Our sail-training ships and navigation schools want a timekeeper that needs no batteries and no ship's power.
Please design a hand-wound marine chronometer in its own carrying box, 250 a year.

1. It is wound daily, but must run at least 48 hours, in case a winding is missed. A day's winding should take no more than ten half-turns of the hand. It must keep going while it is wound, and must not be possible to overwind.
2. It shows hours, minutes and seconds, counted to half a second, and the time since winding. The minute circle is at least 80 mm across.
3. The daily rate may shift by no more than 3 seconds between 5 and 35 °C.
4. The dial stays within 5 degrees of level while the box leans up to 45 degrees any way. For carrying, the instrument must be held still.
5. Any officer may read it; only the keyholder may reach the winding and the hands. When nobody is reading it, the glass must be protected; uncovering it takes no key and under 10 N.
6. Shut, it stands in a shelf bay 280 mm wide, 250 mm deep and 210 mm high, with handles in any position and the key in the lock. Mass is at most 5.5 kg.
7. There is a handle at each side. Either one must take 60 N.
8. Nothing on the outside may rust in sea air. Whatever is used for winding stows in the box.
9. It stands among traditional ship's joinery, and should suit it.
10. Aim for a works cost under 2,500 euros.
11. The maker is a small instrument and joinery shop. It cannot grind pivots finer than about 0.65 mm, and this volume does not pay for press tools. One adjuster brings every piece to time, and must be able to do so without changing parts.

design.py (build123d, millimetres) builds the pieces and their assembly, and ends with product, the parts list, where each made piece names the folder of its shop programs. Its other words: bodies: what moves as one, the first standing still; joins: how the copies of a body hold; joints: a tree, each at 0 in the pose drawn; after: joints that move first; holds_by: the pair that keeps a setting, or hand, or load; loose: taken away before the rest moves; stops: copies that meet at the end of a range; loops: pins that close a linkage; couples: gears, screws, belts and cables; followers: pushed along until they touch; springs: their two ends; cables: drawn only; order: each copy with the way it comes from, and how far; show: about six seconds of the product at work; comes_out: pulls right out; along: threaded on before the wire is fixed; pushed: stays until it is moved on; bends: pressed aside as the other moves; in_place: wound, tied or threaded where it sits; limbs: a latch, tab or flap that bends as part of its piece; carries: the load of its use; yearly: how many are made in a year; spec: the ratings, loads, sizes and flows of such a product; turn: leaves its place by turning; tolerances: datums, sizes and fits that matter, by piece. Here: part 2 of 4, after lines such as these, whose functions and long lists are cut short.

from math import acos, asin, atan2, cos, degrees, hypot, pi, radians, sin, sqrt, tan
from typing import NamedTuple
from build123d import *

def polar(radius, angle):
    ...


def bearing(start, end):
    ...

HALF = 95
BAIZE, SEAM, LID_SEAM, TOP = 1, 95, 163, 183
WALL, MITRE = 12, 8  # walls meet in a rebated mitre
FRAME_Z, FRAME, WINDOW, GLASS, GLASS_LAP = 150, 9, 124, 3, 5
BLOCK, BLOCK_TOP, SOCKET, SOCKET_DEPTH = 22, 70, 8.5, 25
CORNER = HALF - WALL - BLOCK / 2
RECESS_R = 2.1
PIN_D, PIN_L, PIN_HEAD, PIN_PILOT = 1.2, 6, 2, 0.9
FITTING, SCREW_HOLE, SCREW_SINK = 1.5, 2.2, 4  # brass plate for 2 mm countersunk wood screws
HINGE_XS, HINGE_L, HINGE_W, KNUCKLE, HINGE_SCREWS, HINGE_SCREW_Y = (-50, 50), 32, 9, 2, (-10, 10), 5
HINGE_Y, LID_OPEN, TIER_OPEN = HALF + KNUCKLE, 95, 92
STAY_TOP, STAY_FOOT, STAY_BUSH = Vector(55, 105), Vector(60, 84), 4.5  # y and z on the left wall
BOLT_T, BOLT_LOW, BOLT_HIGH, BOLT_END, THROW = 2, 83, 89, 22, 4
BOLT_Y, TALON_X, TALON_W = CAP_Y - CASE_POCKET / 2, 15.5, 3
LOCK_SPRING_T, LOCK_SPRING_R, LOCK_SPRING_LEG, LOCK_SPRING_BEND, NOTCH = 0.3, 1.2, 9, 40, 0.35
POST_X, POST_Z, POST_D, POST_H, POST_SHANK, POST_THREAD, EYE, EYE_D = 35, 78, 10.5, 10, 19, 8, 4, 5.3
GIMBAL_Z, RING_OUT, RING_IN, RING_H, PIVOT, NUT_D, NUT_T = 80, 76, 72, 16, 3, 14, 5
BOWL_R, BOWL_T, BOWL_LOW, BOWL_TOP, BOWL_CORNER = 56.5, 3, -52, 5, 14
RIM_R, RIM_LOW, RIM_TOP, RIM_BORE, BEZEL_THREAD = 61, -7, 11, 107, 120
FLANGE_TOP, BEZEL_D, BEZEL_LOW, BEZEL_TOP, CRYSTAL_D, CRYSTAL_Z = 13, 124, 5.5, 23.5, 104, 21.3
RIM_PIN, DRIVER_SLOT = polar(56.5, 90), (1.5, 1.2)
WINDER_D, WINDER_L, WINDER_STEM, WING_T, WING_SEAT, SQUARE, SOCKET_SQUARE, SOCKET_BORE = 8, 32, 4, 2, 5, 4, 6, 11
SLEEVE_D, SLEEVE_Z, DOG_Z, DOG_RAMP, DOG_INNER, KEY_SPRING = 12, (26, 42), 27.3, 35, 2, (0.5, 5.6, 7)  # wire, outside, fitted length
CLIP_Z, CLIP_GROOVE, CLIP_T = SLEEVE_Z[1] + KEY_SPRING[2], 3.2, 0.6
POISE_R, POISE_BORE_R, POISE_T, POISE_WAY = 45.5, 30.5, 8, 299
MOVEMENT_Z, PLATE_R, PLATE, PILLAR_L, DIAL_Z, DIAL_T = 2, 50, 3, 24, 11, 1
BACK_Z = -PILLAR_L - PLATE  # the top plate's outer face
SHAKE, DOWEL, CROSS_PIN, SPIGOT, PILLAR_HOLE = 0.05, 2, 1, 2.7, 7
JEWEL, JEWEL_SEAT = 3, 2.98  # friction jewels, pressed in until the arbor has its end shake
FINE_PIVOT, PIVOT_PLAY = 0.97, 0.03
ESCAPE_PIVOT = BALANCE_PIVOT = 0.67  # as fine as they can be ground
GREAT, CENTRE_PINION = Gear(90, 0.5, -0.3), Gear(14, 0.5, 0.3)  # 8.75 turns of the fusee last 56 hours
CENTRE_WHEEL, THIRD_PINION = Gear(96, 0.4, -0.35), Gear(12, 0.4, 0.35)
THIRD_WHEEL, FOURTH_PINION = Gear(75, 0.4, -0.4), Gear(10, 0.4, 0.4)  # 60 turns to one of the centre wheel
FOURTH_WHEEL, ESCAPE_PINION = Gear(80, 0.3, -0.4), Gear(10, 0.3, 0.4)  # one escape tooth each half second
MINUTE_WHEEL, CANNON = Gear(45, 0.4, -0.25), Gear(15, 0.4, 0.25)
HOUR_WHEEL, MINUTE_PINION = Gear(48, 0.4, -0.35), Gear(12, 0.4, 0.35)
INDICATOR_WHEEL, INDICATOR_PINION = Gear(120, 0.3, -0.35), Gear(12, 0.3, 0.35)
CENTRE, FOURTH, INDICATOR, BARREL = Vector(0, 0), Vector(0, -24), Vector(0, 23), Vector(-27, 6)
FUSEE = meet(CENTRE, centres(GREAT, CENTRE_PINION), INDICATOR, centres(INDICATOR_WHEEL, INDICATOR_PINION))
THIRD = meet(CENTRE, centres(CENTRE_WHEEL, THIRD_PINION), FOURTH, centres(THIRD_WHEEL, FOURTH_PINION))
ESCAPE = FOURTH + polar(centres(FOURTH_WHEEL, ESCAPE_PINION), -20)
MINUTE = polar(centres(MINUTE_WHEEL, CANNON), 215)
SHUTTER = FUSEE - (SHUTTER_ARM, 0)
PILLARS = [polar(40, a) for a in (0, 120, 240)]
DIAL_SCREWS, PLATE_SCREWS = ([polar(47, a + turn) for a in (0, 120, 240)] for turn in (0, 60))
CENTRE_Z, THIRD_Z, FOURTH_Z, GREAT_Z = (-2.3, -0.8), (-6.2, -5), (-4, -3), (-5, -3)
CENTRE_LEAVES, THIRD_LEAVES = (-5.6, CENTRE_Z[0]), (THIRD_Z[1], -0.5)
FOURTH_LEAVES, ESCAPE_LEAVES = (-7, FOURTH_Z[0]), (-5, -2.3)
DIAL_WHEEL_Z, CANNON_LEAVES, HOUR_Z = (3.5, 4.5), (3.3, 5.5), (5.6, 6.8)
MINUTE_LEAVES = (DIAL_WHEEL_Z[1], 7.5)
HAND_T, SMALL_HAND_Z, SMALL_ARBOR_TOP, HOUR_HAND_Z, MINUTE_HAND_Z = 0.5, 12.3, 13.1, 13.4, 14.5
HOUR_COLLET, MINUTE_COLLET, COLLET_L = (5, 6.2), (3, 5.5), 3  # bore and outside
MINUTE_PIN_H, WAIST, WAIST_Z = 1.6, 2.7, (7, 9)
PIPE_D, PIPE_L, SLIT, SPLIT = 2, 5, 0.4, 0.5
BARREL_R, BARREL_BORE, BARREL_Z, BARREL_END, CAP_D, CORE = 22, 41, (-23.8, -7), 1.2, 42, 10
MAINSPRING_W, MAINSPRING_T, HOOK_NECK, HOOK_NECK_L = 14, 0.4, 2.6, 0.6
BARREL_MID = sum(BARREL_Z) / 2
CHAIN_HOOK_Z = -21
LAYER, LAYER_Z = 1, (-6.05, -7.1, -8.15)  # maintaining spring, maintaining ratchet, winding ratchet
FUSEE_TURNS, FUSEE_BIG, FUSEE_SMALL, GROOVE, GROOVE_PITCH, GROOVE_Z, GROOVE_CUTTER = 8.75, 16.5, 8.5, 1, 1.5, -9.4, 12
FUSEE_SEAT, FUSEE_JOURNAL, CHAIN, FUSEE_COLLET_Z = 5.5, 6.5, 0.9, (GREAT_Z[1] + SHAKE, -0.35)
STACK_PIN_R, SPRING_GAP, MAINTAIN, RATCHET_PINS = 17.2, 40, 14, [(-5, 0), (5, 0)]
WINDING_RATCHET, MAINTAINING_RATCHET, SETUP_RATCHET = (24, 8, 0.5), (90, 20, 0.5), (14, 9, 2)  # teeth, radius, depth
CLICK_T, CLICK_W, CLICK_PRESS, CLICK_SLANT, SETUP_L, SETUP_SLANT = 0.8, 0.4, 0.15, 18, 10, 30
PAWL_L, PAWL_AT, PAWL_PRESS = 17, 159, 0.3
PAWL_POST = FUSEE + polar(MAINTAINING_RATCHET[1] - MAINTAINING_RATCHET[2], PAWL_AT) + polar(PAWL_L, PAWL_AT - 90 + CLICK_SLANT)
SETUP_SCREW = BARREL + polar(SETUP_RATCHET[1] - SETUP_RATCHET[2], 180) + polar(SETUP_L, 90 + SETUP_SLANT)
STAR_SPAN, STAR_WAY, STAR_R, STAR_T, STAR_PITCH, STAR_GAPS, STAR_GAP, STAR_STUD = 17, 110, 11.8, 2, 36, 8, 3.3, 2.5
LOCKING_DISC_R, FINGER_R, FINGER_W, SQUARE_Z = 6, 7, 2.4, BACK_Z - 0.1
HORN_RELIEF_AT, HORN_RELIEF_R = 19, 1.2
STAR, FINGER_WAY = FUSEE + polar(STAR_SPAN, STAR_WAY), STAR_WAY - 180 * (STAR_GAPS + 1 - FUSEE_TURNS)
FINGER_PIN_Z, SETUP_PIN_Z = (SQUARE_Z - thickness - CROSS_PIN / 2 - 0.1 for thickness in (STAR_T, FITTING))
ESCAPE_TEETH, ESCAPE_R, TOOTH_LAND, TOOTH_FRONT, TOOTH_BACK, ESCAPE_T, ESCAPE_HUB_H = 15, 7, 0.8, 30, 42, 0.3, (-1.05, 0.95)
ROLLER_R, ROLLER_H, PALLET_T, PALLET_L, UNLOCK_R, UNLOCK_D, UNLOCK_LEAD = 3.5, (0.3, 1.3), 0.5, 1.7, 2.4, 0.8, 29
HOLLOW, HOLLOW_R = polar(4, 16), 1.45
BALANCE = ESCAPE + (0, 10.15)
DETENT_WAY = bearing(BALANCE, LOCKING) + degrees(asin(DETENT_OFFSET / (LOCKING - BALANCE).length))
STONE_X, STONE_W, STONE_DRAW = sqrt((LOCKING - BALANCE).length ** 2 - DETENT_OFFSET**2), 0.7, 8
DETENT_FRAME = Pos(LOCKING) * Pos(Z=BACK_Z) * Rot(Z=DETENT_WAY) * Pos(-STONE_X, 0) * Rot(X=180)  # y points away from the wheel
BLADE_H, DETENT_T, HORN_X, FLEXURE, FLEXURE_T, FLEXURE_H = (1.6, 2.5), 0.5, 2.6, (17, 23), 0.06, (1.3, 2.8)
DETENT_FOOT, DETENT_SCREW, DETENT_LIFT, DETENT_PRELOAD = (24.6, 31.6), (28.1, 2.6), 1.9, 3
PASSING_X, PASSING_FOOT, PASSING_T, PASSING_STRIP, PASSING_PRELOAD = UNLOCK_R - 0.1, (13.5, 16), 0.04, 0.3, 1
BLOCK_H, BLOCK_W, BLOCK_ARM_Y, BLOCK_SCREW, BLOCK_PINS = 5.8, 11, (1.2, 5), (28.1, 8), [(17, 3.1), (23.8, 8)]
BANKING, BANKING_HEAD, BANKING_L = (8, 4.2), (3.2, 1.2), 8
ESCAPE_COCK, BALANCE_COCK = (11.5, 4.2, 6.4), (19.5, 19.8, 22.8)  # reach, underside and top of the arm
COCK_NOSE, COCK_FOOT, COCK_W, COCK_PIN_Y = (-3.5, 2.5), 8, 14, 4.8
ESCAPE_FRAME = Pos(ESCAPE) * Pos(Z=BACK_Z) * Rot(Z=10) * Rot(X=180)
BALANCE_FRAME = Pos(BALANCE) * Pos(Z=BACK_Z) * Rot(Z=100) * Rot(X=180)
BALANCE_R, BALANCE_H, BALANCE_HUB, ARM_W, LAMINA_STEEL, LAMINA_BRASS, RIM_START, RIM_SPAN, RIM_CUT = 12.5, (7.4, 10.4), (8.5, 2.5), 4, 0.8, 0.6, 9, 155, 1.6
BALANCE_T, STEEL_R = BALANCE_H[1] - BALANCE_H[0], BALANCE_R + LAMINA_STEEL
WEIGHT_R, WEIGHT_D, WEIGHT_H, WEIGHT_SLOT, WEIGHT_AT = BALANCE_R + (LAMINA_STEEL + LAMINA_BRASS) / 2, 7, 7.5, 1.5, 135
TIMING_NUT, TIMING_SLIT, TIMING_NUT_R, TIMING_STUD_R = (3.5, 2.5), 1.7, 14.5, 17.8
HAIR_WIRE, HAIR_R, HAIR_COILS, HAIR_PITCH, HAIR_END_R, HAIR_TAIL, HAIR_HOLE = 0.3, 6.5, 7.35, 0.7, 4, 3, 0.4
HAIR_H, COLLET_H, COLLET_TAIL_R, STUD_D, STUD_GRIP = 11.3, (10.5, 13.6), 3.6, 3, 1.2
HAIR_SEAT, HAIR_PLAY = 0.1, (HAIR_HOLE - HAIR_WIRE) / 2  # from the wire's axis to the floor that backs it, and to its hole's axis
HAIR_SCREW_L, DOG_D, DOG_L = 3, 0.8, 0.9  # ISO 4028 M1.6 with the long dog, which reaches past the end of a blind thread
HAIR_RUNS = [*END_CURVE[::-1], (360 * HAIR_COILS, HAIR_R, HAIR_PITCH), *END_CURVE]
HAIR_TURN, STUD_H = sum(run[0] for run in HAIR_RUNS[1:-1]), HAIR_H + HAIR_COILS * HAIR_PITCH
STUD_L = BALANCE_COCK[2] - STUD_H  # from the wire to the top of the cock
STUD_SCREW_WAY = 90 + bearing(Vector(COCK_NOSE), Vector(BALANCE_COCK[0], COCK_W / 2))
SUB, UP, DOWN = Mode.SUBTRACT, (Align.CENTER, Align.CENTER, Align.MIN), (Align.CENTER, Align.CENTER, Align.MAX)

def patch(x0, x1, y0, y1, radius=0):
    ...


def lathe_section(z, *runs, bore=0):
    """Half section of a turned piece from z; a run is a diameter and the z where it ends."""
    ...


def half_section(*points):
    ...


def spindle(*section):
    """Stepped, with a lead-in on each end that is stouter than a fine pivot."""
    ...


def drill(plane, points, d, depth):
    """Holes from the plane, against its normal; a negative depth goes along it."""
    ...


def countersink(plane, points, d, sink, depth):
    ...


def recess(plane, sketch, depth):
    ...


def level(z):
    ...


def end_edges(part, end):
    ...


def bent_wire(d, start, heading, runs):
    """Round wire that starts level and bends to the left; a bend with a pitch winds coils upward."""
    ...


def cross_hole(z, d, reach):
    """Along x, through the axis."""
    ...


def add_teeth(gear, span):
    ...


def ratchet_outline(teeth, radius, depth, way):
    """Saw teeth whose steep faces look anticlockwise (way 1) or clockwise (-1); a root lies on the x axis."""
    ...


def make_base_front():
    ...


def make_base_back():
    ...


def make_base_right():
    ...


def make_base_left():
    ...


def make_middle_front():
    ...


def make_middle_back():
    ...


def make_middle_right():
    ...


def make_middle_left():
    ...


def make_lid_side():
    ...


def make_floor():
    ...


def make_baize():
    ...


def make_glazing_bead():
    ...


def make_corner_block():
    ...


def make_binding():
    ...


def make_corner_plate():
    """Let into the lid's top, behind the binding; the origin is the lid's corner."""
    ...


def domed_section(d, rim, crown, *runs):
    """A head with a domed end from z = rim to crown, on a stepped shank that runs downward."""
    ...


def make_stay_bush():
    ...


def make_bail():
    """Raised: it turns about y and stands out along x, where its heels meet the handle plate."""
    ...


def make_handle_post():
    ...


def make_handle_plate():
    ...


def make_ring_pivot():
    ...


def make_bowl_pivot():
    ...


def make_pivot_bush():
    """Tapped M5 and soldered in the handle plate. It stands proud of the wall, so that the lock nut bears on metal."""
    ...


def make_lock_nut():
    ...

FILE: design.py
def dog_notch():
    """Seen from the side: a driving face on the left, a seat for the pipe's pin, and a ramp on the right."""
    radius = DOWEL / 2 + 0.1
    seat = Vector(0.07, DOG_Z - 0.07)
    crest = seat + polar(radius, 90 - DOG_RAMP)
    foot = crest + polar(SLEEVE_D / 2 + 2, -DOG_RAMP)
    with BuildSketch() as sketch:
        with BuildLine():
            RadiusArc(seat - (radius, 0), crest, radius)
            Polyline(crest, foot, (seat.X - radius, foot.Y), seat - (radius, 0))
        make_face()
    return sketch.sketch


def winding_sleeve_blank():
    with BuildPart() as part:
        revolve(lathe_section(SLEEVE_Z[0], (SLEEVE_D, SLEEVE_Z[1]), bore=WINDER_STEM + 0.2), Axis.Z)
        drill(level(SLEEVE_Z[0]), [(0, 0)], WINDER_D + 0.2, SLEEVE_Z[0] - WINDER_L - 0.5)
    return part.part

def make_winding_sleeve():
    """The key's ratchet: turned anticlockwise it drives the pipe's pin; turned the wrong way it rides over it."""
    with BuildPart() as part:
        add(winding_sleeve_blank())
        for turn in (0, 180):
            extrude(Rot(Z=turn) * (Plane.YZ.offset(DOG_INNER) * dog_notch()), SLEEVE_D, dir=polar(1, turn), mode=SUB)
        with Locations((0, 0, SLEEVE_Z[1])):
            Box(SLEEVE_D + 2, WING_T + 0.1, WING_SEAT, align=DOWN, mode=SUB)
    return part.part


def make_winding_wing():
    """Its window holds the ratchet's spring and clip. It clears the walls however the key stands."""
    with BuildPart() as part:
        with BuildSketch():
            add(patch(-10.5, 10.5, 0, 19, 4.5))
            add([patch(-4, 4, WING_SEAT - 0.3, WING_SEAT + 10, 0.8), patch(-2.3, 2.3, -1, WING_SEAT)], mode=SUB)
        extrude(amount=WING_T / 2, both=True)
    return part.part


def make_key_spring():
    wire, outside, length = KEY_SPRING
    return turned(0, (outside, length), bore=outside - 2 * wire)


# ---- Frame of the movement
def on_plate(frame, points):
    return [Vector(*tuple((frame * Pos(*p)).position)[:2]) for p in points]


def cock_screw(cock):
    return [(cock[0] + COCK_FOOT / 2, 0)]


def cock_pins(cock):
    return [(cock[0] + COCK_FOOT / 2, y) for y in (-COCK_PIN_Y, COCK_PIN_Y)]


def make_mounting_ring():
    with BuildPart() as part:
        revolve(lathe_section(PLATE, (RIM_BORE - 0.2, RIM_TOP - MOVEMENT_Z), (BEZEL_THREAD - 2, DIAL_Z), bore=90), Axis.Z)
        drill(level(DIAL_Z), DIAL_SCREWS + PLATE_SCREWS, 2, DIAL_Z)
        drill(level(DIAL_Z), [RIM_PIN], DOWEL + 0.2, FLANGE_TOP - RIM_TOP)
    return part.part


# Reamed holes by diameter, and holes tapped M2. Dowels are pressed into holes 0.02 under their size.
STEADY_PINS = [*on_plate(ESCAPE_FRAME, cock_pins(ESCAPE_COCK)), *on_plate(BALANCE_FRAME, cock_pins(BALANCE_COCK))]
COCK_SCREWS = on_plate(ESCAPE_FRAME, cock_screw(ESCAPE_COCK)) + on_plate(BALANCE_FRAME, cock_screw(BALANCE_COCK))
PILLAR_PLATE_REAMED = {1.98: [MINUTE], 2.03: [INDICATOR], 2.5: [CENTRE], JEWEL_SEAT: [THIRD, FOURTH, ESCAPE], 4: PILLARS, 4.5: [FUSEE], 5: [BARREL]}
TOP_PLATE_REAMED = {1.98: STEADY_PINS + on_plate(DETENT_FRAME, BLOCK_PINS), 2.03: [CENTRE], STAR_STUD: [STAR], JEWEL_SEAT: [THIRD, FOURTH, BALANCE],
                    4: PILLARS, 5: [FUSEE, BARREL, ESCAPE]}
PILLAR_PLATE_TAPPED, TOP_PLATE_TAPPED = [PAWL_POST], [SETUP_SCREW, *COCK_SCREWS, *on_plate(DETENT_FRAME, [BLOCK_SCREW])]


def movement_plate(*holes):
    with BuildPart() as part:
        Cylinder(PLATE_R, PLATE, align=UP)
        for d, points in holes:
            drill(Plane.XY, points, d, -PLATE)
    return part.part


def make_pillar_plate():
    return movement_plate(*PILLAR_PLATE_REAMED.items(), (2, PILLAR_PLATE_TAPPED), (2.2, PLATE_SCREWS))


def make_top_plate():
    return movement_plate(*TOP_PLATE_REAMED.items(), (2, TOP_PLATE_TAPPED))


def make_pillar():
    with BuildPart() as part:
        add(spindle(-PILLAR_L - SPIGOT, (3.97, -PILLAR_L), (7, 0), (3.97, SPIGOT)))
        drill(level(SPIGOT), [(0, 0)], 2.5, PILLAR_HOLE)
        drill(level(-PILLAR_L - SPIGOT), [(0, 0)], 2.5, -PILLAR_HOLE)
    return part.part


def cock(sizes):
    reach, under, top = sizes
    with BuildPart() as part:
        with BuildSketch() as plan:
            half = [COCK_NOSE, (reach, COCK_W / 2), (reach + COCK_FOOT, COCK_W / 2)]
            Polygon(*[(x, -y) for x, y in half], *half[::-1], align=None)
            fillet(plan.vertices(), 2)
        extrude(amount=top)
        recess(Plane.XY, patch(-reach, reach, -COCK_W, COCK_W), -under)
        drill(level(top), [(0, 0)], JEWEL_SEAT, top)
        drill(level(top), cock_screw(sizes), 2.2, top)
        drill(level(top), cock_screw(sizes), 4.5, top - PLATE)
        drill(Plane.XY, cock_pins(sizes), DOWEL + 0.02, -4)
    return part.part


def make_escape_cock():
    return cock(ESCAPE_COCK)


STUD_SCREW_PLANE = Plane((HAIR_END_R, 0, sum(BALANCE_COCK[1:]) / 2), z_dir=polar(1, STUD_SCREW_WAY))


def make_balance_cock():
    """A set screw holds the hairspring's stud; slackened, it lets the cock lift off."""
    with BuildPart() as part:
        add(cock(BALANCE_COCK))
        drill(level(BALANCE_COCK[1]), [(HAIR_END_R, 0)], STUD_D, -PLATE)
        drill(STUD_SCREW_PLANE, [(0, 0)], 1.6, -COCK_W / 2)
    return part.part


# ---- Barrel and fusee
def make_barrel():
    with BuildPart() as part:
        revolve(lathe_section(BARREL_Z[0], (2 * BARREL_R, BARREL_Z[1]), bore=6), Axis.Z)
        drill(level(BARREL_Z[1]), [(0, 0)], BARREL_BORE, BARREL_Z[1] - BARREL_Z[0] - BARREL_END)
        drill(level(BARREL_Z[1]), [(0, 0)], CAP_D, BARREL_END)
        drill(Plane.YZ.offset(BARREL_R), [(0, BARREL_MID)], DOWEL, 3)  # for the mainspring's hook
        drill(Plane.XZ.offset(BARREL_R), [(0, CHAIN_HOOK_Z)], 1, 3)  # for the chain's hook
    return part.part


def make_barrel_cap():
    with BuildPart() as part:
        revolve(lathe_section(-BARREL_END, (CAP_D + 0.05, 0), bore=6), Axis.Z)
    return part.part


def cut_square(z, length):
    with BuildSketch(level(z)) as waste:
        Circle(SQUARE)
        Rectangle(SQUARE, SQUARE, mode=SUB)
    extrude(waste.sketch, length, mode=SUB)


BARREL_ARBOR_END, FUSEE_ARBOR_END = BACK_Z - 6, BACK_Z - 10.5
SQUARE_HOLE = SQUARE + 0.05  # a slip fit; a cross pin keeps the piece on its square


def barrel_arbor_blank():
    return spindle(BARREL_ARBOR_END, (4.95, SHAKE - PILLAR_L), (5.95, BARREL_Z[0] + BARREL_END + SHAKE),
                   (CORE, BARREL_Z[1] - BARREL_END - SHAKE), (5.95, -SHAKE), (4.95, PLATE))


def make_barrel_arbor():
    with BuildPart() as part:
        add(barrel_arbor_blank())
        cut_square(BARREL_ARBOR_END, SQUARE_Z - BARREL_ARBOR_END)
        cross_hole(SETUP_PIN_Z, CROSS_PIN, SQUARE / 2)
        drill(Plane.YZ.offset(CORE / 2), [(0, BARREL_MID)], DOWEL, 3)
    return part.part


def make_spring_hook():
    """Pressed into the barrel's wall or its arbor; the mainspring's eye catches under the head."""
    with BuildPart() as part:
        revolve(lathe_section(BARREL_BORE / 2 - BARREL_R, (DOWEL + 0.02, 0), (HOOK_NECK, HOOK_NECK_L), (3.8, HOOK_NECK_L + 0.5)), Axis.Z)
        chamfer(end_edges(part, 0), 0.2)
    return part.part


def make_mainspring():
    """1600 long, with an eye at each end. Set up 4.6 turns, it gives 280 to 545 N mm, at 1460 MPa. Evenly spaced coils"""
    halves, first, last = 34, 8, 18.65  # half coils, and the radii between which they lie clear of the hooks
    inner, outer = CORE / 2 + MAINSPRING_T / 2 + 0.05, BARREL_BORE / 2 - MAINSPRING_T / 2 - 0.05
    coils = [first + (last - first) * k / halves for k in range(halves + 1)]
    ends = [(-1) ** k * r for k, r in enumerate([inner, (inner + first) / 2, *coils, (last + outer) / 2, outer])]
    with BuildPart() as part:
        with BuildLine():
            start = CenterArc((0, 0), inner, 50, -50)
            for a, b in zip(ends, ends[1:]):
                ThreePointArc((a, 0), ((a + b) / 2, (b - a) / 2), (b, 0))
            CenterArc((0, 0), outer, 0, -18)
        with BuildSketch(Plane(start @ 0, x_dir=start @ 0, z_dir=start % 0)):
            Rectangle(MAINSPRING_T, MAINSPRING_W)
        sweep()
        for x, way, depth in (inner - 2, -1, 2.25), (outer - 1, 1, 1.75):
            with BuildSketch(Plane.YZ.offset(x)), Locations((way * (2.6 - HOOK_NECK / 2), 0)):
                SlotOverall(5.2, 4)
            extrude(amount=depth, mode=SUB)
    return part.part


def make_setup_ratchet():
    with BuildPart() as part:
        with BuildSketch():
            add(ratchet_outline(*SETUP_RATCHET, -1))
            Rectangle(SQUARE_HOLE, SQUARE_HOLE, mode=SUB)
        extrude(amount=-FITTING)
    return part.part


def make_setup_click():
    """Its point is the origin, and fills a gap of the ratchet; its screw clamps it there."""
    with BuildPart() as part:
        with BuildSketch():
            Polygon((0, 0), (4, -1), (SETUP_L, -2), (SETUP_L, 2.8), (1.2, 2.05), align=None)
            with Locations((SETUP_L, 0)):
                Circle(2.8)
        extrude(amount=-FITTING)
        drill(Plane.XY, [(SETUP_L, 0)], 2.2, FITTING)
    return part.part


def fusee_radius(turn):
    """The radius of the groove's floor after so many turns of winding: it shrinks as the spring's pull grows."""
    return 1 / sqrt(FUSEE_BIG**-2 + (FUSEE_SMALL**-2 - FUSEE_BIG**-2) * turn / FUSEE_TURNS) - CHAIN / 2


GROOVE_START, GROOVE_TURNS = 90, 11  # the groove runs out at the small end


def fusee_blank():
    base, end = LAYER_Z[2], SHAKE - PILLAR_L
    with BuildPart() as part:
        with BuildSketch(Plane.XZ):
            with BuildLine():
                flank = [(fusee_radius(n) + 0.7, GROOVE_Z - GROOVE_PITCH * (n + 0.5)) for n in (-0.4, 3.5, (GROOVE_Z - end) / GROOVE_PITCH - 0.5)]
                ThreePointArc(flank)
                Polyline(flank[-1], (FUSEE_SEAT / 2, end), (FUSEE_SEAT / 2, base), (flank[0][0], base), flank[0])
            make_face()
        revolve(axis=Axis.Z)
    return part.part

def make_fusee():
    groove = half_section((0, -GROOVE / 2), (5, -GROOVE / 2), (5, GROOVE / 2), (0, GROOVE / 2))
    with BuildPart() as part:
        add(fusee_blank())
        for whole in range(GROOVE_TURNS):
            turns = [whole + k / 16 for k in range(17)]
            loft([Rot(Z=GROOVE_START + 360 * n) * Pos(fusee_radius(n), 0, GROOVE_Z - n * GROOVE_PITCH) * groove for n in turns], mode=SUB, clean=False)
        with Locations(Pos(polar(fusee_radius(0) + GROOVE_CUTTER / 2 - 0.03, GROOVE_START)) * Pos(Z=GROOVE_Z)):
            Cylinder(GROOVE_CUTTER / 2, GROOVE + 0.04, mode=SUB)
        drill(level(LAYER_Z[2]), RATCHET_PINS, 1.98, 4.6)
        drill(Plane.XZ.offset(-fusee_radius(0) - 1), [(0, GROOVE_Z)], 0.8, -4)  # for the chain's hook
    return part.part

def fusee_arbor_blank():
    """Its dial-side pivot is larger than the indicator pinion, which so passes through the plate."""
    return spindle(FUSEE_ARBOR_END, (4.95, SHAKE - PILLAR_L), (FUSEE_SEAT + 0.03, LAYER_Z[2] + LAYER), (FUSEE_JOURNAL - 0.03, -SHAKE),
                   (4.45, CANNON_LEAVES[0]), (2.02, CANNON_LEAVES[1]))


def make_fusee_arbor():
    with BuildPart() as part:
        add(fusee_arbor_blank())
        cut_square(FUSEE_ARBOR_END, SQUARE_Z - FUSEE_ARBOR_END)
        for z in FINGER_PIN_Z, sum(FUSEE_COLLET_Z) / 2:
            cross_hole(z, CROSS_PIN, FUSEE_JOURNAL / 2)
    return part.part


def make_fusee_collet():
    """Pinned to the arbor, it closes the stack of ratchets and great wheel."""
    with BuildPart() as part:
        revolve(lathe_section(FUSEE_COLLET_Z[0], (10, FUSEE_COLLET_Z[1]), bore=FUSEE_JOURNAL), Axis.Z)
        cross_hole(sum(FUSEE_COLLET_Z) / 2, CROSS_PIN + 0.1, 5)
    return part.part


def make_stop_finger():
    """Its disc locks the star until the finger is in a gap."""
    with BuildPart() as part:
        with BuildSketch():
            Circle(LOCKING_DISC_R)
            with Locations(polar(LOCKING_DISC_R, -HORN_RELIEF_AT), polar(LOCKING_DISC_R, HORN_RELIEF_AT)):
                Circle(HORN_RELIEF_R, mode=SUB)
            with Locations((FINGER_R / 2, 0)):
                SlotCenterToCenter(FINGER_R, FINGER_W)
            Rectangle(SQUARE_HOLE, SQUARE_HOLE, mode=SUB)
        extrude(amount=-STAR_T)
    return part.part


def make_stop_star():
    """Each arm is hollowed to the finger's disc; the first lies on the x axis."""
    with BuildPart() as part:
        with BuildSketch():
            Circle(STAR_R)
            with PolarLocations(STAR_SPAN, STAR_GAPS + 1, 0, -STAR_GAPS * STAR_PITCH, endpoint=True):
                Circle(LOCKING_DISC_R + 0.15, mode=SUB)
            with PolarLocations(STAR_SPAN - FINGER_R + 2, STAR_GAPS, -STAR_PITCH / 2, -STAR_GAPS * STAR_PITCH):
                SlotCenterToCenter(4, STAR_GAP, mode=SUB)
        extrude(amount=-STAR_T)
        Hole(1.5)
    return part.part


def make_star_stud():
    with BuildPart() as part:
        revolve(lathe_section(-STAR_T - 1.3, (7, -STAR_T - 0.3), (2.95, 0), (STAR_STUD + 0.02, PLATE)), Axis.Z)
        chamfer(end_edges(part, -1), 0.3)
    return part.part


def make_great_wheel():
    with BuildPart() as part:
        add_teeth(GREAT, GREAT_Z)
        Hole(FUSEE_JOURNAL / 2)
        drill(level(GREAT_Z[1]), [polar(STACK_PIN_R, SPRING_GAP)], 1.98, PLATE)
        with BuildSketch(level(GREAT_Z[0])):  # the driving pin's slot limits the maintaining spring
            with BuildLine(mode=Mode.PRIVATE):
                travel = CenterArc((0, 0), STACK_PIN_R, 0.3, MAINTAIN - 0.6)
            SlotArc(travel, DOWEL + 0.2)
        extrude(amount=PLATE, mode=SUB)
    return part.part


def make_maintaining_spring():
    """An open ring, free as drawn. The mainspring closes it to the slot's end; its 0.15 N m then drive the train during winding."""
    with BuildPart() as part:
        with BuildSketch():
            with BuildLine(mode=Mode.PRIVATE):
                ring = CenterArc((0, 0), 12.5, SPRING_GAP, 360 - SPRING_GAP)
            SlotArc(ring, 1.5)
            with PolarLocations(STACK_PIN_R - 2, 2, 0, SPRING_GAP, endpoint=True):
                SlotCenterToCenter(4, 4.4)
        extrude(amount=LAYER)
        drill(Plane.XY, [polar(STACK_PIN_R, a) for a in (0, SPRING_GAP)], DOWEL + 0.1, -LAYER)
    return part.part


STACK_PINS = [polar(STACK_PIN_R, a) for a in (0, 180)]


def make_maintaining_ratchet():
    with BuildPart() as part:
        extrude(ratchet_outline(*MAINTAINING_RATCHET, -1), LAYER, dir=(0, 0, 1))
        Hole(FUSEE_JOURNAL / 2)
        drill(Plane.XY, STACK_PINS, 1.98, -LAYER)
    return part.part


def make_winding_ratchet():
    with BuildPart() as part:
        extrude(ratchet_outline(*WINDING_RATCHET, 1), LAYER, dir=(0, 0, 1))
        Hole(FUSEE_SEAT / 2 + 0.1)
        drill(Plane.XY, RATCHET_PINS, DOWEL + 0.1, -LAYER)
    return part.part


def make_click_ring():
    """Both winding pawls, as springy arms of one ring; their points press into the ratchet's roots."""
    root = WINDING_RATCHET[1] - WINDING_RATCHET[2] - CLICK_PRESS
    with BuildPart() as part:
        with BuildSketch():
            Circle(STACK_PIN_R + 2)
            Circle(STACK_PIN_R - 2, mode=SUB)
            with PolarLocations(root, 2), Locations(Pos(0, 0.18) * Rot(Z=-CLICK_SLANT)):
                Rectangle(CLICK_W, 12.5, align=Align.MIN)
        extrude(amount=CLICK_T)
        drill(Plane.XY, STACK_PINS, DOWEL + 0.1, -CLICK_T)
    return part.part


def make_maintaining_pawl():
    """A springy blade; its point lies at the origin and presses into the ratchet's root."""
    with BuildPart() as part:
        with BuildSketch():
            add(patch(0.2, PAWL_L, -PAWL_PRESS, CLICK_W - PAWL_PRESS))
            with Locations((PAWL_L, 0)):
                Circle(2.5)
        extrude(amount=CLICK_T)
        drill(Plane.XY, [(PAWL_L, 0)], 2.2, -CLICK_T)
    return part.part


PAWL_Z = LAYER_Z[1] + (LAYER - CLICK_T) / 2


def make_pawl_post():
    with BuildPart() as part:
        revolve(lathe_section(PAWL_Z + CLICK_T, (5, 0), bore=2.2), Axis.Z)
    return part.part


# ---- Train and motion work. Each wheel is reamed, and pressed on a seat 0.02 larger.
def wheel(gear, span, bore, spokes, web=1.7):
    with BuildPart() as part:
        add_teeth(gear, span)
        Hole(bore / 2)
        with BuildSketch(level(span[0])) as windows:
            Circle(gear.tip - 2.25 * gear.module - web)
            Circle(bore / 2 + 2, mode=SUB)
            with PolarLocations(gear.tip / 2, spokes):
                Rectangle(gear.tip, web, mode=SUB)
        extrude(windows.sketch, span[1] - span[0], mode=SUB)
    return part.part


def make_centre_wheel():
    return wheel(CENTRE_WHEEL, CENTRE_Z, 5, 5)


def make_third_wheel():
    return wheel(THIRD_WHEEL, THIRD_Z, 3, 5)


def make_fourth_wheel():
    return wheel(FOURTH_WHEEL, FOURTH_Z, 2.5, 5, web=1)


def make_minute_wheel():
    return wheel(MINUTE_WHEEL, DIAL_WHEEL_Z, 3.5, 4)


def make_indicator_wheel():
    return wheel(INDICATOR_WHEEL, DIAL_WHEEL_Z, 3, 5)


def pinion(gear, leaves, *section, bore=0):
    with BuildPart() as part:
        add(spindle(*section))
        add_teeth(gear, leaves)
        if bore:
            Hole(bore / 2, section[-1][1] + 1)
    return part.part


SHOULDER, PIVOT_END = SHAKE - PILLAR_L, -PILLAR_L - 2


def make_centre_pinion():
    return pinion(CENTRE_PINION, CENTRE_LEAVES, PIVOT_END - 0.8, (2, SHOULDER), (3.2, CENTRE_LEAVES[1]), (5.02, -SHAKE),
                  (2.47, CANNON_LEAVES[0]), (1.98, MINUTE_HAND_Z))


def make_third_pinion():
    return pinion(THIRD_PINION, THIRD_LEAVES, PIVOT_END, (FINE_PIVOT, SHOULDER), (2.2, THIRD_Z[0] - 0.5), (3.02, -SHAKE), (FINE_PIVOT, 2))


def make_fourth_pinion():
    return pinion(FOURTH_PINION, FOURTH_LEAVES, PIVOT_END, (FINE_PIVOT, SHOULDER), (2.2, FOURTH_LEAVES[1]), (2.52, -SHAKE), (FINE_PIVOT, DIAL_Z + 0.5))


def make_escape_pinion():
    return pinion(ESCAPE_PINION, ESCAPE_LEAVES, BACK_Z - ESCAPE_COCK[1] - 1.6, (ESCAPE_PIVOT, BACK_Z - ESCAPE_COCK[1] + SHAKE),
                  (1.2, BACK_Z - ESCAPE_HUB_H[1] - 1), (2.02, BACK_Z - ESCAPE_HUB_H[0]), (2.45, ESCAPE_LEAVES[1]), (1.2, -SHAKE), (ESCAPE_PIVOT, 1.6))


def make_cannon_pinion():
    """A running fit on the centre arbor; its thin waist is pinched until it slips at 30 N mm, so that the hands can be set."""
    with BuildPart() as part:
        add(pinion(CANNON, CANNON_LEAVES, CANNON_LEAVES[0], (3.95, WAIST_Z[0]), (WAIST, WAIST_Z[1]), (3.95, MINUTE_HAND_Z),
                   (MINUTE_COLLET[0] - 0.03, MINUTE_HAND_Z + COLLET_L), bore=2))
        cross_hole(MINUTE_HAND_Z + MINUTE_PIN_H, CROSS_PIN, MINUTE_COLLET[0] / 2)
    return part.part


def make_minute_pinion():
    return pinion(MINUTE_PINION, MINUTE_LEAVES, PLATE + SHAKE, (3.52, DIAL_Z - 0.1), bore=2.03)


def make_hour_wheel():
    return pinion(HOUR_WHEEL, HOUR_Z, HOUR_Z[0], (8, DIAL_Z - 0.1), (HOUR_COLLET[0] + 0.02, HOUR_HAND_Z + 0.8), bore=4)


def make_indicator_pinion():
    return pinion(INDICATOR_PINION, CANNON_LEAVES, CANNON_LEAVES[0], (2.5, CANNON_LEAVES[1]), bore=2)


def make_indicator_arbor():
    return spindle(0.3, (2, PLATE + SHAKE), (3.02, DIAL_WHEEL_Z[1]), (4.5, DIAL_Z - 0.1), (2, SMALL_ARBOR_TOP))


INDICATOR_SWEEP = 360 * FUSEE_TURNS * INDICATOR_PINION.teeth / INDICATOR_WHEEL.teeth
RUN_DOWN = 90 - (360 - INDICATOR_SWEEP) / 2 - INDICATOR_SWEEP
TICKS = [*((CENTRE, 6 * k, 42 if k % 5 else 36.5, 45) for k in range(60)),  # centre, angle, inner and outer radius
         *((FOURTH, 6 * k, 10.5 if k % 5 else 9, 12) for k in range(60)),
         *((INDICATOR, RUN_DOWN + INDICATOR_SWEEP * k / 7, 9, 12) for k in range(8))]


def make_dial():
    with BuildPart() as part:
        Cylinder(51, DIAL_T, align=DOWN)
        Hole(3.5)
        drill(Plane.XY, [FOURTH, INDICATOR], PIPE_D + 0.8, DIAL_T)
        drill(Plane.XY, DIAL_SCREWS, 2.2, DIAL_T)
        with BuildSketch():
            add([Pos(at) * Rot(Z=angle) * patch(inner, outer, -0.15, 0.15) for at, angle, inner, outer in TICKS])
        extrude(amount=-0.3, mode=SUB)
    return part.part


def hand(length, bore, width, spade=0, boss=1.3):
    with BuildPart() as part:
        with BuildSketch():
            Circle(bore / 2 + boss)
            Polygon((-length / 4, -width / 2), (length, -0.25), (length, 0.25), (-length / 4, width / 2), align=None)
            if spade:
                with Locations((0.72 * length, 0)):
                    Ellipse(2 * spade, spade)
        extrude(amount=HAND_T)
        Hole(bore / 2)
    return part.part


def make_hour_hand():
    """Its boss is split in line with its collet."""
    with BuildPart() as part:
        add(hand(34, HOUR_COLLET[1] + 0.1, 2, 2))
        recess(Plane.XY, patch(-SPLIT / 2, SPLIT / 2, 0, HOUR_COLLET[1]), -HAND_T)
    return part.part


def make_minute_hand():
    return hand(44, MINUTE_COLLET[1] + 0.1, 2)


def collet(bore, d):
    """Soldered in its hand."""
    with BuildPart() as part:
        Cylinder(d / 2, COLLET_L, align=UP)
        Hole(bore / 2)
    return part.part


def make_hour_collet():
    """A spring sleeve, slit from end to end. It goes on the hour wheel's pipe with a finger's push, about 20 N."""
    with BuildPart() as part:
        add(collet(*HOUR_COLLET))
        recess(Plane.XY, patch(-SLIT / 2, SLIT / 2, 0, HOUR_COLLET[1]), -COLLET_L)
    return part.part


def make_minute_collet():
    """It is cross-drilled together with the cannon pinion; a spring pin, squeezed in with pliers, grips both.
    The winding key fits its square, to set the hands."""
    with BuildPart() as part:
        add(collet(*MINUTE_COLLET))
        cut_square(HAND_T, COLLET_L)
        cross_hole(MINUTE_PIN_H, CROSS_PIN, SQUARE / 2)
    return part.part


def make_small_hand():
    """Its boss is split, and springs on with a finger's push."""
    with BuildPart() as part:
        add(hand(11.5, PIPE_D - 0.02, 1.2, boss=0.8))
        recess(Plane.XY, patch(-SPLIT / 2, SPLIT / 2, 0, PIPE_D), -HAND_T)
    return part.part


def split_sleeve(d, length, bore, slit):
    """A slit from its upper end makes two jaws."""
    with BuildPart() as part:
        add(turned(0, (d, length), bore=bore))
        with Locations((0, 0, length)):
            Box(d + 1, SLIT, slit, align=DOWN, mode=SUB)
    return part.part


def make_seconds_pipe():
    """It carries the seconds hand; its jaws are closed until they slide on to the fourth arbor's pivot with about 2 N."""
    return split_sleeve(PIPE_D, PIPE_L, FINE_PIVOT - 0.02, PIPE_L - 1)


# ---- Escapement and balance
def make_escape_wheel():
    """Thin and crossed out, so that it overtakes the impulse stone before the line of centres."""
    pitch = 360 / ESCAPE_TEETH
    tip, heel = polar(ESCAPE_R, 0), polar(ESCAPE_R, pitch - TOOTH_LAND)
    gullet = Axis(tip, polar(1, TOOTH_FRONT)).intersect(Axis(heel, polar(1, pitch + TOOTH_BACK)))
    with BuildPart() as part:
        with BuildSketch() as plan:
            Polygon(*[p.rotate(Axis.Z, pitch * k) for k in range(ESCAPE_TEETH) for p in (tip, gullet, heel)], align=None)
            fillet([v for v in plan.vertices() if hypot(v.X, v.Y) < ESCAPE_R - 1], 0.8)
        extrude(amount=ESCAPE_T)
        with BuildSketch() as crossings:
            Circle(ESCAPE_R - 2)
            Circle(1.9, mode=SUB)
            with PolarLocations(ESCAPE_R / 2, 4):
                Rectangle(ESCAPE_R, 0.6, mode=SUB)
            fillet(crossings.vertices(), 0.8)
        extrude(amount=ESCAPE_T, mode=SUB)
        Cylinder(1.7, ESCAPE_HUB_H[1] - ESCAPE_HUB_H[0], align=UP)
        Hole(1)
    return part.part


UNLOCK_FRAME = Rot(Z=DETENT_WAY + 90 - UNLOCK_LEAD) * Pos(UNLOCK_R - UNLOCK_D / 2, 0)


def make_roller():
    """The impulse stone's face lies on the x axis; the hollow bares it deeper than a tooth reaches. The unlocking stone stands in a hole."""
    with BuildPart() as part:
        with BuildSketch(level(-ROLLER_H[0])):
            Circle(ROLLER_R)
            with Locations(HOLLOW):
                Circle(HOLLOW_R, mode=SUB)
            add(patch(ROLLER_R - PALLET_L, ROLLER_R, -PALLET_T - 0.02, 0), mode=SUB)
            with Locations(UNLOCK_FRAME):
                Circle(UNLOCK_D / 2 + 0.025, mode=SUB)
        extrude(amount=ROLLER_H[0] - ROLLER_H[1])
        Hole(1)
    return part.part


def make_detent():
    """Horn, fork for the locking stone, blade, ground spring and foot in one. Free, it is bent 3 degrees toward the wheel at its foot."""
    with BuildPart() as part:
        with BuildSketch(level(-DETENT_T / 2)):
            add([patch(HORN_X, FLEXURE[0], *BLADE_H), patch(STONE_X - 0.8, BANKING[0] + 1, BLADE_H[0], BANKING[1] - 0.9),
                 patch(FLEXURE[0] - 0.5, DETENT_FOOT[0], *FLEXURE_H), patch(*DETENT_FOOT, 0, 2 * DETENT_SCREW[1])])
            add(patch(STONE_X - 0.04, STONE_X + STONE_W, 0, BLADE_H[1]), mode=SUB)
            with Locations(DETENT_SCREW):  # a slot, to set the depth of unlocking
                SlotCenterToCenter(0.8, 2.2, mode=SUB)
        extrude(amount=DETENT_T)
        recess(level(DETENT_T / 2), patch(*FLEXURE, 0, BLOCK_H), DETENT_T - FLEXURE_T)
    return part.part


def make_passing_spring():
    """Soldered to the detent by its foot; it is set to lie on the horn."""
    with BuildPart() as part:
        extrude(patch(PASSING_X, PASSING_FOOT[1], BLADE_H[0], BLADE_H[1] - 0.1), PASSING_STRIP)
        recess(level(PASSING_STRIP), patch(0, PASSING_FOOT[0], 0, BLOCK_H), PASSING_STRIP - PASSING_T)
    return part.part


def make_detent_block():
    """It stands on two steady pins. Its arm carries the banking screw beside the locking stone."""
    (start, end), (near, far), tip, neck = DETENT_FOOT, BLOCK_ARM_Y, BANKING[0] - 2, BLOCK_PINS[1][0] - 2
    with BuildPart() as part:
        with BuildSketch() as plan:
            Polygon((tip, near), (start - 2, near), (start, DETENT_T / 2), (end, DETENT_T / 2), (end, BLOCK_W), (neck, BLOCK_W), (neck, far), (tip, far), align=None)
            fillet([v for v in plan.vertices() if tip + 1 < v.X < start - 1 and v.Y < BLOCK_W - 1], 2.1)
        extrude(amount=BLOCK_H)
        drill(Plane.XZ.offset(-DETENT_T / 2), [DETENT_SCREW], 2, 5)
        drill(Plane.XZ.offset(-near), [BANKING], 1.6, far - near)
        drill(Plane.XY, BLOCK_PINS, DOWEL + 0.02, -BLOCK_H)
        drill(Plane.XY, [BLOCK_SCREW], 2.2, -BLOCK_H)
        drill(level(BLOCK_H), [BLOCK_SCREW], 4.5, BLOCK_H - PLATE)
    return part.part


def banking_screw_blank():
    with BuildPart() as part:
        revolve(lathe_section(BANKING_HEAD[1], (BANKING_HEAD[0], 0), (1.6, -BANKING_L)), Axis.Z)
        chamfer(end_edges(part, 0), 0.2)
    return part.part


def make_banking_screw():
    """The detent banks under its head. Turned by the slot in its tail, it sets the lock at 0.25; a nut then locks it."""
    with BuildPart() as part:
        add(banking_screw_blank())
        with Locations((0, 0, -BANKING_L)):
            Box(2, SLIT, 0.7, align=UP, mode=SUB)
    return part.part


def make_balance_staff():
    """Its pivots end in points, which turn on the end stones with little friction."""
    flange = BALANCE_H[0] - BALANCE_HUB[1]
    with BuildPart() as part:
        revolve(lathe_section(SHAKE - 1, (BALANCE_PIVOT, ROLLER_H[0]), (2.02, ROLLER_H[1]), (2.6, flange - 1), (5, flange),
                              (3.02, COLLET_H[1] + 0.3), (2, BALANCE_COCK[1] - 0.3), (BALANCE_PIVOT, BALANCE_COCK[1] + 1 - SHAKE)), Axis.Z)
        chamfer([*end_edges(part, 0), *end_edges(part, -1)], 0.3)
    return part.part


def balance_blank():
    """A solid steel disc. The brass is silver-brazed round it and burnished hard; only then is it trued, crossed out and cut."""
    return turned(-BALANCE_HUB[1], (BALANCE_HUB[0], 0), (2 * STEEL_R, BALANCE_T), bore=3)


def balance_crossings():
    with BuildSketch() as sketch:
        Circle(BALANCE_R)
        Circle(BALANCE_HUB[0] / 2, mode=SUB)
        Rectangle(2 * STEEL_R, ARM_W, mode=SUB)
        fillet(sketch.vertices().filter_by(lambda v: abs(v.Y) < ARM_W / 2 + 0.1), RIM_CUT)
    return sketch.sketch

def make_balance_arm():
    """Hub, arm and the steel of both rims in one; each rim is cut free beside the arm."""
    with BuildPart() as part:
        add(balance_blank())
        recess(level(BALANCE_T), balance_crossings(), BALANCE_T)
        for turn in (0, 180):
            recess(level(BALANCE_T), Rot(Z=turn) * patch(-STEEL_R - 1, 3 - BALANCE_R, ARM_W / 2, ARM_W / 2 + RIM_CUT), BALANCE_T)
        for side in (-1, 1):
            drill(Plane.YZ.offset(side * STEEL_R), [(0, BALANCE_T / 2)], 1.6, side * 5)
    return part.part


def make_rim_brass():
    """Outside the steel: warmth curls the rim inward, which makes up for the softer hairspring."""
    with BuildPart() as part:
        with BuildSketch(Plane.XZ):
            add(patch(STEEL_R, STEEL_R + LAMINA_BRASS, 0, BALANCE_T))
        revolve(axis=Axis.Z, revolution_arc=RIM_SPAN)
    return part.part

def make_timing_nut():
    """Its jaws are pinched friction-tight on the stud, so that it stays where the adjuster turns it."""
    return split_sleeve(*TIMING_NUT, 1.6, TIMING_SLIT)


def make_balance_weight():
    """It slides along the rim to set the compensation, and its crown is skimmed to bring the balance to time."""
    with BuildPart() as part:
        Cylinder(WEIGHT_D / 2, WEIGHT_H, align=UP)
        with BuildSketch(), Locations((-WEIGHT_R, 0)):
            Circle(BALANCE_R + WEIGHT_SLOT)
            Circle(BALANCE_R, mode=SUB)
        extrude(amount=BALANCE_T, mode=SUB)
        drill(Plane.YZ.offset(WEIGHT_D / 2), [(0, BALANCE_T / 2)], 1.6, WEIGHT_D / 2 - 0.3)
    return part.part


HAIR_START = Vector(HAIR_END_R, -HAIR_TAIL, 0)


def make_hairspring():
    """Helical, with an end curve and a tail for clamping at each end. Its coils are counted off to suit each batch of wire."""
    return bent_wire(HAIR_WIRE, HAIR_START, 90, HAIR_RUNS)


def make_hairspring_collet():
    """Split, so that it turns on the staff to set the beat. A set screw clamps the spring on a seat in its nose.
    The tail poises it in part, and stays clear of the end curve as the spring winds up."""
    with BuildPart() as part:
        with BuildSketch(level(COLLET_H[0])) as plan:
            Circle(COLLET_TAIL_R)
            add(patch(-5, 0, -3, 3), mode=Mode.INTERSECT)
            Circle(3)
            with Locations((HAIR_END_R / 2, 0)):
                SlotCenterToCenter(HAIR_END_R, STUD_D)
            fillet([v for v in plan.vertices() if 1 < v.X < 3.5], 0.8)
            add(patch(-5, 0, -0.8, 0.8), mode=SUB)
        extrude(amount=COLLET_H[1] - COLLET_H[0])
        drill(Plane.XY, [(0, 0)], 3, -COLLET_H[1])
        drill(level(HAIR_H - HAIR_SEAT), [(HAIR_END_R, 0)], 1.6, -COLLET_H[1])
        drill(Plane.XZ.offset(STUD_D), [(HAIR_END_R, HAIR_H + HAIR_PLAY)], HAIR_HOLE, 2 * STUD_D)
    return part.part


def make_hairspring_stud():
    """The spring's tail is drawn through it to bring the balance near time, and clamped on a seat by a set screw."""
    with BuildPart() as part:
        add(turned(-STUD_GRIP, (STUD_D - 0.03, STUD_L)))
        drill(level(STUD_L), [(0, 0)], 1.6, STUD_L + HAIR_SEAT)
        drill(Plane.XZ.offset(STUD_D), [(0, HAIR_PLAY)], HAIR_HOLE, 2 * STUD_D)
    return part.part


# ---- Bought parts
def turned(*section, bore=0):
    with BuildPart() as part:
        revolve(lathe_section(*section, bore=bore), Axis.Z)
    return part.part


def pan_screw(d, length):
    head = {1.6: (3.2, 1.3), 2: (4, 1.6), 2.5: (5, 2.1), 3: (5.6, 2.4)}[d]
    with BuildPart() as part:
        revolve(lathe_section(head[1], (head[0], 0), (d, -length)), Axis.Z)
        fillet(end_edges(part, -1), head[1] / 2)
    return part.part


def sunk_screw(d, length, head):
    with BuildPart() as part:
        revolve(half_section((0, 0), (0, -length), (d / 2, 1.2 * d - length), (d / 2, (d - head) / 2), (head / 2, 0)), Axis.Z)
    return part.part


def round_screw(d, length):
    with BuildPart() as part:
        revolve(domed_section(2 * d, 0.1 * d, 0.7 * d, (2 * d, 0), (d, -length)), Axis.Z)
        chamfer(end_edges(part, 0), 0.4 * d)
        with Locations((0, 0, 0.3 * d)):
            Box(0.25 * d, 3 * d, d, align=UP, mode=SUB)
    return part.part


def hex_nut(d, flats, height):
    with BuildPart() as part:
        with BuildSketch():
            RegularPolygon(flats / 2, 6, major_radius=False)
            Circle(d / 2, mode=SUB)
        extrude(amount=height)
    return part.part


def make_hinge_leaf():
    """Either leaf of a loose-pin stop hinge, about x. The heels behind the knuckles meet when it is open."""
    quarter = HINGE_L / 4
    with BuildPart() as part:
        with BuildSketch():
            add(patch(-HINGE_L / 2, HINGE_L / 2, -KNUCKLE - HINGE_W, 5, RECESS_R))
            add(patch(-HINGE_L, HINGE_L, 0, 6), mode=SUB)
        extrude(amount=-FITTING)
        with BuildSketch(Plane.YZ):
            Polygon((0, 0), (0, -KNUCKLE - 1), polar(KNUCKLE + 1.2, -LID_OPEN / 2), align=None)
            Circle(KNUCKLE)
        extrude(amount=HINGE_L / 2, both=True)
        for x in (-quarter, quarter):
            drill(Plane.YZ.offset(x - 0.05), [(0, 0)], 2 * KNUCKLE + 0.2, -quarter - 0.1)
        drill(Plane.YZ.offset(HINGE_L), [(0, 0)], 2.1, 2 * HINGE_L)
        countersink(Plane.XY, [(x, -KNUCKLE - HINGE_SCREW_Y) for x in HINGE_SCREWS], SCREW_HOLE, SCREW_SINK, FITTING)
    return part.part


def make_window():
    half = WINDOW / 2 + GLASS_LAP
    with BuildPart() as part:
        extrude(patch(-half, half, -half, half, 2), GLASS)
    return part.part


def make_cap_jewel():
    with BuildPart() as part:
        Cylinder(JEWEL / 2, 2, align=UP)
        drill(Plane.XY, [(0, 0)], BALANCE_PIVOT + PIVOT_PLAY, -1)
    return part.part


def make_locking_stone():
    """Its face leans, so that the tooth draws the detent on to its banking; its back is relieved."""
    lean = DETENT_T / 2 * tan(radians(STONE_DRAW))
    with BuildPart() as part:
        with BuildSketch(level(ROLLER_H[0] + 0.1)):
            Polygon((-lean, -DETENT_T / 2), (STONE_W, 0.1), (STONE_W, DETENT_T / 2), (lean, DETENT_T / 2), align=None)
        extrude(amount=BLADE_H[1] - ROLLER_H[0] - 0.1)
    return part.part


def make_impulse_stone():
    with BuildPart() as part:
        with BuildSketch(level(-ROLLER_H[0])):
            Circle(ROLLER_R)
            add(patch(ROLLER_R - PALLET_L, ROLLER_R, -PALLET_T, 0), mode=Mode.INTERSECT)
        extrude(amount=ROLLER_H[0] - ROLLER_H[1])
    return part.part


def make_unlocking_stone():
    """Round in the roller; below it, flat on the side that lifts the detent."""
    with BuildPart() as part:
        add(turned(-BLADE_H[1], (UNLOCK_D, -ROLLER_H[0])))
        recess(level(-ROLLER_H[1]), patch(-1, 1, -1, 0), BLADE_H[1])
    return part.part


def make_key_clip():
    with BuildPart() as part:
        add(turned(0, (7, CLIP_T), bore=CLIP_GROOVE))
        recess(level(CLIP_T), patch(0, 4, -1.35, 1.35), CLIP_T)
    return part.part


# ---- Places
SIDES = FRONT, RIGHT, REAR, LEFT = [Rot(Z=a) * Pos(0, -HALF) for a in (0, 90, 180, 270)]
GIMBAL = Pos(Z=GIMBAL_Z)
WORKS = Pos(Z=GIMBAL_Z + MOVEMENT_Z)
FLIP = Rot(X=180)
WINDER = Pos(CORNER, CORNER, BLOCK_TOP - SOCKET_DEPTH) * Rot(Z=-45)
SHUTTER_FRAME = GIMBAL * Pos(SHUTTER) * Pos(Z=BOWL_LOW)
STACK_TURN = bearing(FUSEE, CENTRE) + 2 * 360 / GREAT.teeth  # the clicks stand in the ratchet's roots
CHAIN_WAY = bearing(BARREL, FUSEE) + 90 - degrees(asin((BARREL_R + CHAIN / 2 - FUSEE_BIG) / (FUSEE - BARREL).length))
CHAIN_TURNS = FUSEE_TURNS * 2 / (1 / FUSEE_BIG + 1 / FUSEE_SMALL) / (BARREL_R + CHAIN / 2)


def outer(side, x, z, proud=0):
    return side * Pos(x, -proud, z) * Rot(X=90)


def inner(side, x, z, proud=0):
    return side * Pos(x, WALL + proud, z) * Rot(X=90) * Rot(Y=180)


def arbor(at, z=0, turn=0):
    return WORKS * Pos(at) * Pos(Z=z) * Rot(Z=turn)


def driving(at, toward):
    """A wheel with a tooth on the line of centres."""
    return arbor(at, 0, bearing(at, toward))


def driven(at, toward, gear):
    """A pinion with a gap on the line of centres."""
    return arbor(at, 0, bearing(at, toward) + 180 / gear.teeth)


if __name__ == "__main__":
    binding, corner_plate, block, bead, leaf = make_binding(), make_corner_plate(), make_corner_block(), make_glazing_bead(), make_hinge_leaf()
    lid_side, bail, post, handle_plate, bush = make_lid_side(), make_bail(), make_handle_post(), make_handle_plate(), make_stay_bush()
    ring_pivot, bowl_pivot, lock_nut, pillar = make_ring_pivot(), make_bowl_pivot(), make_lock_nut(), make_pillar()
    weight, small_hand, cap_jewel = make_balance_weight(), make_small_hand(), make_cap_jewel()
    pin, screw_8, screw_10 = sunk_screw(PIN_D, PIN_L, PIN_HEAD), sunk_screw(2, 8, SCREW_SINK), sunk_screw(2, 10, SCREW_SINK)
    label_screw, stay_screw, m2x4, m2x6 = round_screw(1.6, 8), round_screw(3, 10), pan_screw(2, 4), pan_screw(2, 6)
    dowel_3, dowel_4, dowel_5, dowel_10, dowel_12 = (turned(0, (DOWEL, length)) for length in (3, 4, 5, 10, 12))
    jewel, escape_jewel = (turned(0, (JEWEL, 1.5), bore=pivot + PIVOT_PLAY) for pivot in (FINE_PIVOT, ESCAPE_PIVOT))
    grub_3, grub_8 = (turned(-length, (1.6, 0)) for length in (3, 8))
    dog_screw = turned(0, (DOG_D, DOG_L), (1.6, HAIR_SCREW_L))
    cross_pin, m3x10 = turned(-5, (CROSS_PIN + 0.04, 5)), pan_screw(3, 10)
    pivot_bush, spring_hook, rim_brass, timing_nut = make_pivot_bush(), make_spring_hook(), make_rim_brass(), make_timing_nut()
    hinges = [Pos(x, HINGE_Y, z) for z in (SEAM, LID_SEAM) for x in HINGE_XS]
    leaves = [hinge * Rot(Y=turn) for turn in (0, 180) for hinge in hinges]
    posts = [(side, x) for side in (RIGHT, LEFT) for x in (-POST_X, POST_X)]
    stay_ends = [inner(LEFT, -p.X, p.Y) for p in (STAY_FOOT, STAY_TOP)]
    stack, detent, balance = arbor(FUSEE, 0, STACK_TURN), WORKS * DETENT_FRAME, WORKS * BALANCE_FRAME
    escape_cock = WORKS * ESCAPE_FRAME
    halves = [balance * Pos(Z=BALANCE_H[0]) * Rot(Z=turn) for turn in (0, 180)]
    radial, roller, fusee_arbor = Pos(Z=BALANCE_T / 2) * Rot(Y=90), arbor(BALANCE, BACK_Z, -90), arbor(FUSEE, 0, FINGER_WAY)
    hair_collet, hair_stud = balance * Rot(Z=-HAIR_TURN), balance * Pos(HAIR_END_R, 0, STUD_H)
    banking, poise = detent * Pos(BANKING[0], 0, BANKING[1]) * Rot(X=90), GIMBAL * Pos(Z=BOWL_LOW) * Rot(Z=POISE_WAY)
    cannon, hour_hand = driven(CENTRE, MINUTE, CANNON), arbor(CENTRE, HOUR_HAND_Z, 145)
    spring_seat = FRONT * Pos(0, BOLT_Y, BOLT_HIGH - NOTCH + LOCK_SPRING_R + LOCK_SPRING_T) * Rot(Y=LOCK_SPRING_BEND / 2)

    assembly = Compound(children=[
        Pos(Z=BAIZE) * make_floor(),  # Floor-1
        Location() * make_baize(),  # Baize-1
        FRONT * make_base_front(),  # Base front-1
        RIGHT * make_base_right(),  # Base right-1
        REAR * make_base_back(),  # Base back-1
        LEFT * make_base_left(),  # Base left-1
        *[Pos(CORNER, y, BLOCK_TOP) * block for y in (-CORNER, CORNER)],  # Corner block
        FRONT * make_middle_front(),  # Middle front-1
        RIGHT * make_middle_right(),  # Middle right-1
        REAR * make_middle_back(),  # Middle back-1
        LEFT * make_middle_left(),  # Middle left-1
